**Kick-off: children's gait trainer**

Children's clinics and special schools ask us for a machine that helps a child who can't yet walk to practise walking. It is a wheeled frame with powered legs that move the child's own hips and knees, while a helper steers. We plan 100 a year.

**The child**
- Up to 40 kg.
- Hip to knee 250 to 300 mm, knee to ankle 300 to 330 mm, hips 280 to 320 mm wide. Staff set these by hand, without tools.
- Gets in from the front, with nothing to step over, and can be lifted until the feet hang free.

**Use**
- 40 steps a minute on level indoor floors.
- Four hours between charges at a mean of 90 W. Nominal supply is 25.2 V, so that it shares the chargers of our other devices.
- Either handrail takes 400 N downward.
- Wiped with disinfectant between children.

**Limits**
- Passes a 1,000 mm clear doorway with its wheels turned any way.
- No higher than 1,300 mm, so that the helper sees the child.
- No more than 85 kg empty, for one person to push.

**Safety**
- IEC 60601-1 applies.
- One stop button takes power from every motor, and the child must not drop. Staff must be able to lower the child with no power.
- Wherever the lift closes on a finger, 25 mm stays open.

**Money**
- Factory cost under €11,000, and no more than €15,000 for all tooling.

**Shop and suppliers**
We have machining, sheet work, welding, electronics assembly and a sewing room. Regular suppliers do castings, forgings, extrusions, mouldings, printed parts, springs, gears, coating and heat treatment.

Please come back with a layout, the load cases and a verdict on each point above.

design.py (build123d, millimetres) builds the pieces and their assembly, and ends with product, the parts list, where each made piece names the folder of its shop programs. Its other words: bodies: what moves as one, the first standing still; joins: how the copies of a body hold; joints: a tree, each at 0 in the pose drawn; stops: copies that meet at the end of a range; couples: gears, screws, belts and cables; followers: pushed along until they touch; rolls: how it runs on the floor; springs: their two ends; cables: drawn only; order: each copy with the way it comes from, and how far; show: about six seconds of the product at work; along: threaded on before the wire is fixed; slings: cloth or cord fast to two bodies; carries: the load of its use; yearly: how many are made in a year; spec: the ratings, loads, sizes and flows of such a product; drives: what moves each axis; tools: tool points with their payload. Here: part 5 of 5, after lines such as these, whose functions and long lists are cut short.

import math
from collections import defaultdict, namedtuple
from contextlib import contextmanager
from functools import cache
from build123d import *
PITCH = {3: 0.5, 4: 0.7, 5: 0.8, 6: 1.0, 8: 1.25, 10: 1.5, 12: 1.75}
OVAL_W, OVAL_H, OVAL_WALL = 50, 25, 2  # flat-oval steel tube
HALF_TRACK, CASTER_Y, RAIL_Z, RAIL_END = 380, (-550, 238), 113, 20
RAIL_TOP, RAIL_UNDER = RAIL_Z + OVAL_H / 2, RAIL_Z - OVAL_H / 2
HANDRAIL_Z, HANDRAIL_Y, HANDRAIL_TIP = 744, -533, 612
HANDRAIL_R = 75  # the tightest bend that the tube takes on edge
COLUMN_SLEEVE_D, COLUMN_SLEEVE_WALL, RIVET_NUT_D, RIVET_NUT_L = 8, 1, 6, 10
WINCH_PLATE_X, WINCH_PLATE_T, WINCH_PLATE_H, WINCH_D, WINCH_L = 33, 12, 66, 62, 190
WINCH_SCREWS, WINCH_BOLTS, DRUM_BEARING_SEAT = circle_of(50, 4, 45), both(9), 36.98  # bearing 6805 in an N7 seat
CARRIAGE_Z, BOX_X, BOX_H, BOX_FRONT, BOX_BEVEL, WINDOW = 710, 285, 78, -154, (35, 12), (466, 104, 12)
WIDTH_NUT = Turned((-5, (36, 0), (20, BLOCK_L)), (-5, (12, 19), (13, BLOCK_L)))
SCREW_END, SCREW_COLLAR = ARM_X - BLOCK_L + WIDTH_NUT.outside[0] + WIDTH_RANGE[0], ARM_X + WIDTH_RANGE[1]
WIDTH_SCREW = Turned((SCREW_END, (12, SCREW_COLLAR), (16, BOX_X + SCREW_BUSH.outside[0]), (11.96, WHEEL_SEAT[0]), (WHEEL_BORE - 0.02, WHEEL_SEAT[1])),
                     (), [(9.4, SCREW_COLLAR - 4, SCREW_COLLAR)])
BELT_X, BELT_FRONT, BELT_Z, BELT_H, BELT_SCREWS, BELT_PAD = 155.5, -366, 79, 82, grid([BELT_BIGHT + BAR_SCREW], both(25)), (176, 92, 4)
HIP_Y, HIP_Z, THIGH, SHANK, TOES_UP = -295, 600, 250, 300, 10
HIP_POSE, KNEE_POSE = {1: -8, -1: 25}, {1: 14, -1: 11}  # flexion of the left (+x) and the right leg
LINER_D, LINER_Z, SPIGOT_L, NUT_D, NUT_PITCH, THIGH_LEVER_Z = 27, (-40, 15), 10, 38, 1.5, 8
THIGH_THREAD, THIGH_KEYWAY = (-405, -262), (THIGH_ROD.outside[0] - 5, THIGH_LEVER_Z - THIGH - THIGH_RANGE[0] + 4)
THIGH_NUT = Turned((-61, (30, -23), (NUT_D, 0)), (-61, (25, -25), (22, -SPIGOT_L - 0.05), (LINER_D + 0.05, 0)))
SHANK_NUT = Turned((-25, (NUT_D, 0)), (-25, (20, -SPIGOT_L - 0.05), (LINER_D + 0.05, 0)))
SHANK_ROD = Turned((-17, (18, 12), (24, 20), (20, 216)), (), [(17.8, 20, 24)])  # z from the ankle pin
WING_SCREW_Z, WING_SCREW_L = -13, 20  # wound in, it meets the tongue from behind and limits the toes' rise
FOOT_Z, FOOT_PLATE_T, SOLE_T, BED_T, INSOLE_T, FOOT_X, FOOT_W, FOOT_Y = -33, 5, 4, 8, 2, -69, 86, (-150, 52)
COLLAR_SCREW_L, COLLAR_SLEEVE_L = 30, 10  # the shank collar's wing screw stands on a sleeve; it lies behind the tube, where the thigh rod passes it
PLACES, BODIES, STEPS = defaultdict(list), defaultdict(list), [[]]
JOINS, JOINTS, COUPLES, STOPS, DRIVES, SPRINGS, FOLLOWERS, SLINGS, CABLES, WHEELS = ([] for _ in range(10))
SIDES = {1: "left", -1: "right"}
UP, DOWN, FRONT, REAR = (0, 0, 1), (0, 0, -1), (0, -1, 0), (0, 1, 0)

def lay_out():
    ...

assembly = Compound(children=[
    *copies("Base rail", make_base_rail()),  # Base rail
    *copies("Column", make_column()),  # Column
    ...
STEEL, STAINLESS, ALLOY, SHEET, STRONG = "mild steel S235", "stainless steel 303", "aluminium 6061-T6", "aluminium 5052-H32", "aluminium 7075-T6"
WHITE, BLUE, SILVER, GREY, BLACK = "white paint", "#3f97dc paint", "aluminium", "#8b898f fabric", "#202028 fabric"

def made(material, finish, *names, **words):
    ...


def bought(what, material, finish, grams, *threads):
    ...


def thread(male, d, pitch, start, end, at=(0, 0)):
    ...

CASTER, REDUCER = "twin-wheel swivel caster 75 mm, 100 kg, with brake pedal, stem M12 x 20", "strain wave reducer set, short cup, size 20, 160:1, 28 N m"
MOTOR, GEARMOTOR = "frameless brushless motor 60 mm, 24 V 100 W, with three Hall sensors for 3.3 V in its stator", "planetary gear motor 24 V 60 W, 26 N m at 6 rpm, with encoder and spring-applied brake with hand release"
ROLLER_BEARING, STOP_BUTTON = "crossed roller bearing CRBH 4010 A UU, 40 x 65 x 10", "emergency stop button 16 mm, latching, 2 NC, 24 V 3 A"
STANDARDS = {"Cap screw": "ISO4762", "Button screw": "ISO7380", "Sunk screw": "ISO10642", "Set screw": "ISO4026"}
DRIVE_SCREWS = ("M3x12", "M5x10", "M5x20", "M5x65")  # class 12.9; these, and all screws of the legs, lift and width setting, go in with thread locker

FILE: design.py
def pieces():
    lay_out()
    return {
        **made(STEEL, WHITE, "Base rail", "Column", "Column sleeve", "Post", "Brace", "Handrail", "Column cap", "Panel strip", "Left cheek", "Right cheek", "Top beam", "Beam sleeve", "Cross member", "Rod lug", "Push handle"),
        **made(SHEET, WHITE, "Hood", "Hood lid", "Back cover", "Tray", "Carriage cover"),
        **made(ALLOY, WHITE, "Stop sleeve", "Rod bracket", "Rod cap", "Column clamp", "Slider", "Carriage end", "Belt post"),
        **made(SHEET, BLUE, "Side panel"),
        **made("acrylic", "#3f97dc plastic", "Header face"),
        **made("ABS", "#1f74c8 plastic", "Corner cap"),
        **made("PA12", "#1f74c8 plastic", "Handrail plug"),
        **made("ABS", "#c4c4cc plastic", "Drive cover"),
        **made("PA12", "white plastic", "Back shell", "Junction box"),
        **made("hardened shaft steel", "chrome", "Guide rod", "Slide shaft"),
        **made(ALLOY, "black paint", "Carriage plate", "Centre block", "Slide block"),
        **made(ALLOY, SILVER, "Caster insert", "Winch motor plate", "Winch bearing plate", "Winch drum", "Rope lug", "Pelvis arm", "Back post", "Back plate", "Left hip plate", "Right hip plate",
               "Gear housing", "Motor housing", "End shield", "Drive cap", "Shank tube", "Ankle block", "Thigh collar", "Shank collar"),
        **made(STRONG, SILVER, "Thigh head", "Left shank head", "Right shank head", "Left knee carrier", "Right knee carrier"),
        **made(STRONG, SILVER, "Thigh rod", threads=[thread(True, 22, NUT_PITCH, *THIGH_THREAD)]),
        **made(STRONG, SILVER, "Shank rod", threads=[thread(True, 20, NUT_PITCH, SHANK_ROD.grooves[0][2], SHANK_ROD.outside[-1][1])]),
        **made(STAINLESS, "stainless steel", "Thigh nut", threads=[thread(False, 22, NUT_PITCH, THIGH_NUT.bore[1][1], THIGH_NUT.bore[2][1])]),
        **made(STAINLESS, "stainless steel", "Shank nut", threads=[thread(False, 20, NUT_PITCH, SHANK_NUT.bore[0], SHANK_NUT.bore[1][1])]),
        **made(STAINLESS, "stainless steel", "Width screw", threads=[thread(True, 12, PITCH[12], SCREW_END, WIDTH_SCREW.grooves[0][1])]),
        **made(STAINLESS, "stainless steel", "Rotor shaft", "Spring seat"),
        **made("stainless steel 304", "stainless steel", "Portal shim", "Spring cover", "Belt bar", "Shoulder bar", "Sandal bar"),
        **made("phosphor bronze", "bronze", "Width nut", threads=[thread(False, 12, PITCH[12], WIDTH_NUT.bore[0], WIDTH_NUT.bore[1][1])]),
        **made("phosphor bronze", "nickel", "Knee liner", "Shank liner"),
        **made("steel C45", "blackened steel", "Output hub"),
        **made(SHEET, SILVER, "Battery strap", "Drum guard", "Left thigh cuff arm", "Right thigh cuff arm", "Left shin arm", "Right shin arm", "Thigh shell", "Shin shell"),
        **made(ALLOY, "black paint", "Foot plate"),
        **made("spring steel", "steel", "Ankle spring"),
        **made("rubber", "black rubber", "Sole"),
        **made("foam", BLACK, "Foot bed", "Back pad"),
        **made("leather", BLACK, "Heel counter", "Toe guard", "Insole"),
        **made("fabric", BLACK, "Toe strap", "Toe tab", "Heel tie", "Instep strap", "Instep tab", "Shoulder strap", "Side strap", "Chest strap"),
        **made("fabric", GREY, "Thigh band", "Lower thigh band", "Shank band", "Trunk belt", "Front belt", "Belt flap", "Back pad cover"),
        **made("fabric", "#9a9ca8 fabric", "Thigh lining", "Thigh pad", "Shin pad"),
        **made("fabric", "#1f3f8f fabric", "Calf pad"),
        **made("FR4", "green plastic", "Driver board", "Main board"),
        "Caster stem": bought(CASTER, "steel", "zinc steel", 70, thread(True, 12, PITCH[12], RAIL_UNDER, RAIL_UNDER + 20)),
        "Caster fork": bought(CASTER, "PA6", "#e6e3da plastic", 120),
        "Caster pedal": bought(CASTER, "PA6", "#4d7a58 plastic", 8),
        "Caster wheels": bought(CASTER, "PA6", "#ece9e4 plastic", 110),
        "Caster tyre": bought(CASTER, "TPU", "#5c5560 plastic", 22),
        "Caster hub cap": bought(CASTER, "ABS", "#a9c0ea plastic", 1),
        "Battery": bought("lithium-ion battery pack 25.2 V 20 Ah, 30 A and 45 A for 10 s, with protection board, thermistor and a fused charge lead", "ABS", "black plastic", 2400),
        "Main switch": bought("rocker switch 19 x 13, 24 V 16 A", "PA6", "black plastic", 5),
        "Charge socket": {"bought": "JACK 5.5x2.1"},
        "Antenna": bought("stub antenna 2.4 GHz for an 8 mm panel hole, with U.FL lead", "ABS", "black plastic", 8, thread(True, 8, 1, 0, -9)),
        "Keypad": bought("self-adhesive membrane keypad, 4 keys and a charge lamp, with 7-pole lead and plug", "PET", "grey plastic", 10),
        "Cable gland": bought("cable gland M16 for 5 to 10 mm", "PA6", "black plastic", 8, thread(True, 16, 1.5, 0, -8)),
        "Panel nut M16": bought("lock nut M16 x 1.5 for glands and panel parts", "brass", "nickel", 4, thread(False, 16, 1.5, 0, 4)),
        "Panel nut M8": bought("panel nut M8 x 1", "brass", "nickel", 1, thread(False, 8, 1, 0, 3)),
        "Stop switch": bought(STOP_BUTTON, "PA6", "yellow plastic", 14, thread(True, 16, 1.5, 0, -12)),
        "Stop button": bought(STOP_BUTTON, "PA6", "#d8281e plastic", 8),
        "Standoff": {"bought": "STANDOFF M3x8"},
        "Winch gearmotor": bought(GEARMOTOR, "steel", "black paint", 2500, *[thread(False, 5, PITCH[5], -WINCH_PLATE_X - WINCH_PLATE_T, -WINCH_PLATE_X - WINCH_PLATE_T - 10, at) for at in WINCH_SCREWS]),
        "Winch shaft": bought(GEARMOTOR, "steel", "steel", 130),
        "Drum bearing outer": {"bought": "BEARING 6805"},
        "Drum bearing inner": {"bought": "BEARING 6805"},
        "Limit switch": bought("inductive proximity sensor M8, PNP normally closed, flush, 3 mm on all metals, 24 V 0.2 W", "brass", "nickel", 15, thread(True, 8, 1, 0, 30)),
        "Ball bushing": bought("linear ball bearing with hardened load plates LBCR 25, 25 x 40 x 58, C 4000 N, C0 2800 N", "steel", "steel", 135),
        "Slide bush": bought("sintered bronze bush 20 x 24 x 32", "bronze", "bronze", 30),
        "Screw bush": bought("flanged sintered bronze bush 12 x 15 x 12", "bronze", "bronze", 7),
        "Handwheel": bought("solid handwheel 88 mm with steel hub, bore 10 with flat", "bakelite", "black plastic", 150),
        "Wheel washer": bought("end washer 4.3 x 22 x 1.5", "stainless steel", "stainless steel", 4),
        "Eye bolt": bought("collar eye bolt M8 x 30", "steel", "zinc steel", 60, thread(True, 8, PITCH[8], -8, -30)),
        "Load cell": bought("ring load cell 2 kN, 8 x 25 x 11, 3.3 V", "stainless steel", "stainless steel", 35),
        "Lock nut M8": {"bought": "ISO7040 M8"},
        "Carriage socket": bought("circular panel socket M16, 4 power and 6 signal poles, 24 V 16 A", "brass", "nickel", 18, thread(True, 16, 1.5, 0, -12), thread(True, 16, 0.75, 2, 10)),
        "Carriage plug": bought("angled circular cable plug M16 with screw ring, keyed, 4 power and 6 signal poles, 24 V 16 A", "PA6", "black plastic", 30, thread(False, 16, 0.75, 2, 10)),
        "Terminal block": bought("spring terminal block, 10 poles, 24 V 20 A", "PA6", "grey plastic", 12),
        "Cable clip": bought("cable clip for 5 mm cable", "PA6", "black plastic", 1),
        "Buckle": bought("side-release buckle for 25 mm webbing", "acetal", "dark grey plastic", 9),
        "Strap ring": bought("rectangular strap ring of 3 mm wire for 65 mm webbing", "stainless steel", "stainless steel", 11),
        "Belt ring": bought("welded rectangular strap ring of 4 mm wire for 82 mm webbing", "stainless steel", "stainless steel", 19),
        "Roller bearing outer": bought(ROLLER_BEARING, "steel", "steel", 85),
        "Roller bearing inner": bought(ROLLER_BEARING, "steel", "steel", 65),
        "Flexspline": bought(REDUCER, "steel", "steel", 35),
        "Circular spline": bought(REDUCER, "steel", "steel", 55),
        "Wave generator": bought(REDUCER, "steel", "steel", 45),
        "Stator": bought(MOTOR, "steel", "copper", 185),
        "Rotor": bought(MOTOR, "steel", "steel", 70),
        "Rotor bearing outer": {"bought": "BEARING 6801"},
        "Rotor bearing inner": {"bought": "BEARING 6801"},
        "Shaft seal": bought("lip seal 12 x 19 x 3", "rubber NBR", "black rubber", 1),
        "Bore seal": bought("lip seal 5 x 9 x 2", "rubber NBR", "black rubber", 0.2),
        "Wave washer": bought("wave spring washer for a 21 mm bearing, 17 x 20.7, 20 N", "spring steel", "steel", 0.3),
        "Sensor magnet": bought("encoder magnet 6 x 2.5, NdFeB, magnetised across its diameter", "steel", "nickel", 0.5),
        "Sensor shaft": {"bought": "ISO2338 5x60"},
        "Stop pin": bought("hardened dowel pin ISO 8734, 6 x 20", "steel", "steel", 4),
        "Key": bought("parallel key DIN 6885 A 5 x 5 x 32", "steel", "steel", 6),
        "Shin key": bought("parallel key DIN 6885 A 5 x 5 x 28", "steel", "steel", 5),
        "Ankle pin": bought("hardened dowel pin ISO 8734, 8 x 32", "steel", "steel", 12),
        "Ankle bush": bought("sintered bronze bush 8 x 12 x 10", "bronze", "bronze", 4),
        "Wing screw": bought("wing screw DIN 316 M6 x 20 with locking patch", "stainless steel", "stainless steel", 11, thread(True, 6, PITCH[6], 0, -WING_SCREW_L)),
        "Collar wing screw": bought("wing screw DIN 316 M6 x 30", "stainless steel", "stainless steel", 13, thread(True, 6, PITCH[6], 0, -COLLAR_SCREW_L)),
        "Collar sleeve": bought("spacer sleeve 6.4 x 12 x 10", "aluminium", "aluminium", 2),
        "Dog screw": bought("dog-point set screw ISO 4028, M5 x 6", "stainless steel", "stainless steel", 1, thread(True, 5, PITCH[5], 0, -4.75)),
        "Board spacer": bought("hexagon spacer M3 x 6, male and female", "brass", "brass", 1, thread(True, 3, PITCH[3], 0, -5), thread(False, 3, PITCH[3], 6, 1)),
        "Grommet": bought("membrane grommet with sleeve, for a 9 mm hole and 5 mm cable", "rubber", "black rubber", 1),
        "Cable elbow": bought("right-angle strain relief for a 9 mm hole, moulded on 5 mm cable", "rubber", "black rubber", 3),
        "Blanking grommet": bought("blanking grommet for a 9 mm hole", "rubber", "black rubber", 1),
        "Motor lead grommet": bought("slit push-in grommet for a 13 mm hole", "rubber", "black rubber", 1),
        "Leg cable grommet": bought("push-in grommet for a 16 mm hole", "rubber", "black rubber", 1),
        "Clamp lever": bought("adjustable clamp lever M6 x 16 with dog point", "zinc", "#c4c4cc paint", 30, thread(True, 6, PITCH[6], 3, 16)),
        "Star knob": bought("star knob 32 mm with through thread M6", "PA6", "black plastic", 12, thread(False, 6, PITCH[6], 0, 18)),
        "Cuff stud": {"bought": "STUD M6x20"},
        "Rivet nut M4": bought("knurled rivet nut M4 with flush head, for a 6 mm hole", "steel", "zinc steel", 1, thread(False, 4, PITCH[4], 0, -RIVET_NUT_L)),
        "Clinch nut M6": {"bought": "CLINCH M6"},
        "Cuff spacer": bought("spacer ring 6.4 x 14 x 2", "aluminium", "aluminium", 1),
        "Washer M6": {"bought": "ISO7089 M6"},
        "Hood spacer": bought("spacer washer 4.3 x 12 x 1.5", "PA6", "white plastic", 0.2),
        "Shoulder tape": bought("sew-on hook tape, cut 44 x 96", "fabric", BLACK, 2),
        "Flap tape": bought("sew-on hook tape, cut 76 x 76", "fabric", GREY, 3),
        "Belt tape": bought("sew-on hook tape, cut 60 x 76", "fabric", GREY, 2),
        "Thigh tape": bought("low-profile sew-on hook tape, cut 50 x 60", "fabric", GREY, 1),
        "Shank tape": bought("low-profile sew-on hook tape, cut 47 x 60", "fabric", GREY, 1),
        "Large washer M6": bought("large washer ISO 7093, 6.4 x 18 x 1.6", "steel", "zinc steel", 3),
        "Large washer M8": bought("large washer ISO 7093, 8.4 x 24 x 2", "steel", "zinc steel", 6),
        **{name: {"bought": f"{standard} {name.split()[-1]}", "finish": "stainless steel"} for name in PLACES for kind, standard in STANDARDS.items() if name.startswith(kind)},
        **{f"Cap screw {size}": {"bought": f"ISO4762 {size}", "finish": "blackened steel"} for size in DRIVE_SCREWS},
    }


GAIT_HIP, STEP, ANKLE_HEIGHT = 581, 220, FOOT_PLATE_T + SOLE_T - FOOT_Z + 3
SWING = [(-135, 28), (-100, 64), (-20, 72), (55, 42), (100, 14), (STEP / 2, 0)]  # the ankle's way through the air: ahead of the hip, and raised


def leg_pose(s, ahead, raised):
    """The joints' values for an ankle so far ahead of the hip, and raised so far. A foot lies flat, rolls off over its toes, and then hangs on its spring."""
    drop = GAIT_HIP - ANKLE_HEIGHT - raised
    knee = math.acos((ahead ** 2 + drop ** 2 - THIGH ** 2 - SHANK ** 2) / (2 * THIGH * SHANK))
    hip = math.atan2(ahead, drop) + math.atan2(SHANK * math.sin(knee), THIGH + SHANK * math.cos(knee))
    hip, knee, heel = (math.degrees(angle) for angle in (hip, knee, math.asin(raised / -FOOT_Y[0])))
    ankle = knee - hip - TOES_UP - heel
    return {f"{SIDES[s]} {name}": round(value, 1) for name, value in (("hip", hip - HIP_POSE[s]), ("knee", knee - KNEE_POSE[s]), ("ankle", max(0, ankle) if raised else ankle))}


def gait(steps):
    """The stance knee bends so that the hips stay level: the winch stands still and keeps its share of the weight."""
    beats = [{"move": {"lift": 100, **leg_pose(1, -STEP / 2, 0), **leg_pose(-1, STEP / 2, 0)}, "seconds": 1}, {"move": {"lift": GAIT_HIP - HIP_Z}, "seconds": 1}]
    for k in range(steps):
        for n, (ahead, raised) in enumerate(SWING, 1):
            swings, share = (-1) ** k, n / len(SWING)
            beats.append({"move": {"roll": round(STEP * (k + share), 1), **leg_pose(swings, ahead, raised), **leg_pose(-swings, STEP * (0.5 - share), 0)}, "seconds": 0.3, "steady": True})
    return beats


product = {
    "name": "Children's gait trainer with powered legs",
    "yearly": 100,
    "pieces": pieces(),
    "bodies": dict(BODIES),
    "joins": JOINS,
    "joints": JOINTS,
    "stops": STOPS,
    "couples": COUPLES,
    "drives": DRIVES,
    "springs": SPRINGS,
    "followers": FOLLOWERS,
    "slings": SLINGS,
    "cables": CABLES,
    "rolls": {"along": list(FRONT), "wheels": WHEELS},
    "tools": [{"on": "Back plate-1", "at": [0, HIP_Y, CARRIAGE_Z + BELT_Z], "payload_kg": 40}],  # harness, cuffs and foot plates share the child
    "carries": [{"on": ["Back plate-1"], "newtons": 400}],
    "order": STEPS[0],
    "show": gait(3),
    "spec": {"grams": 70000,
             "size": [864, 936, 1151], "volts": 25.2, "watts": 90, "run_hours": 4,
             "loads": [{"on": "Handrail-1", "newtons": 400, "way": list(DOWN), "at": [HALF_TRACK, HANDRAIL_Y + HANDRAIL_R, HANDRAIL_Z + OVAL_W / 2]}]},
}
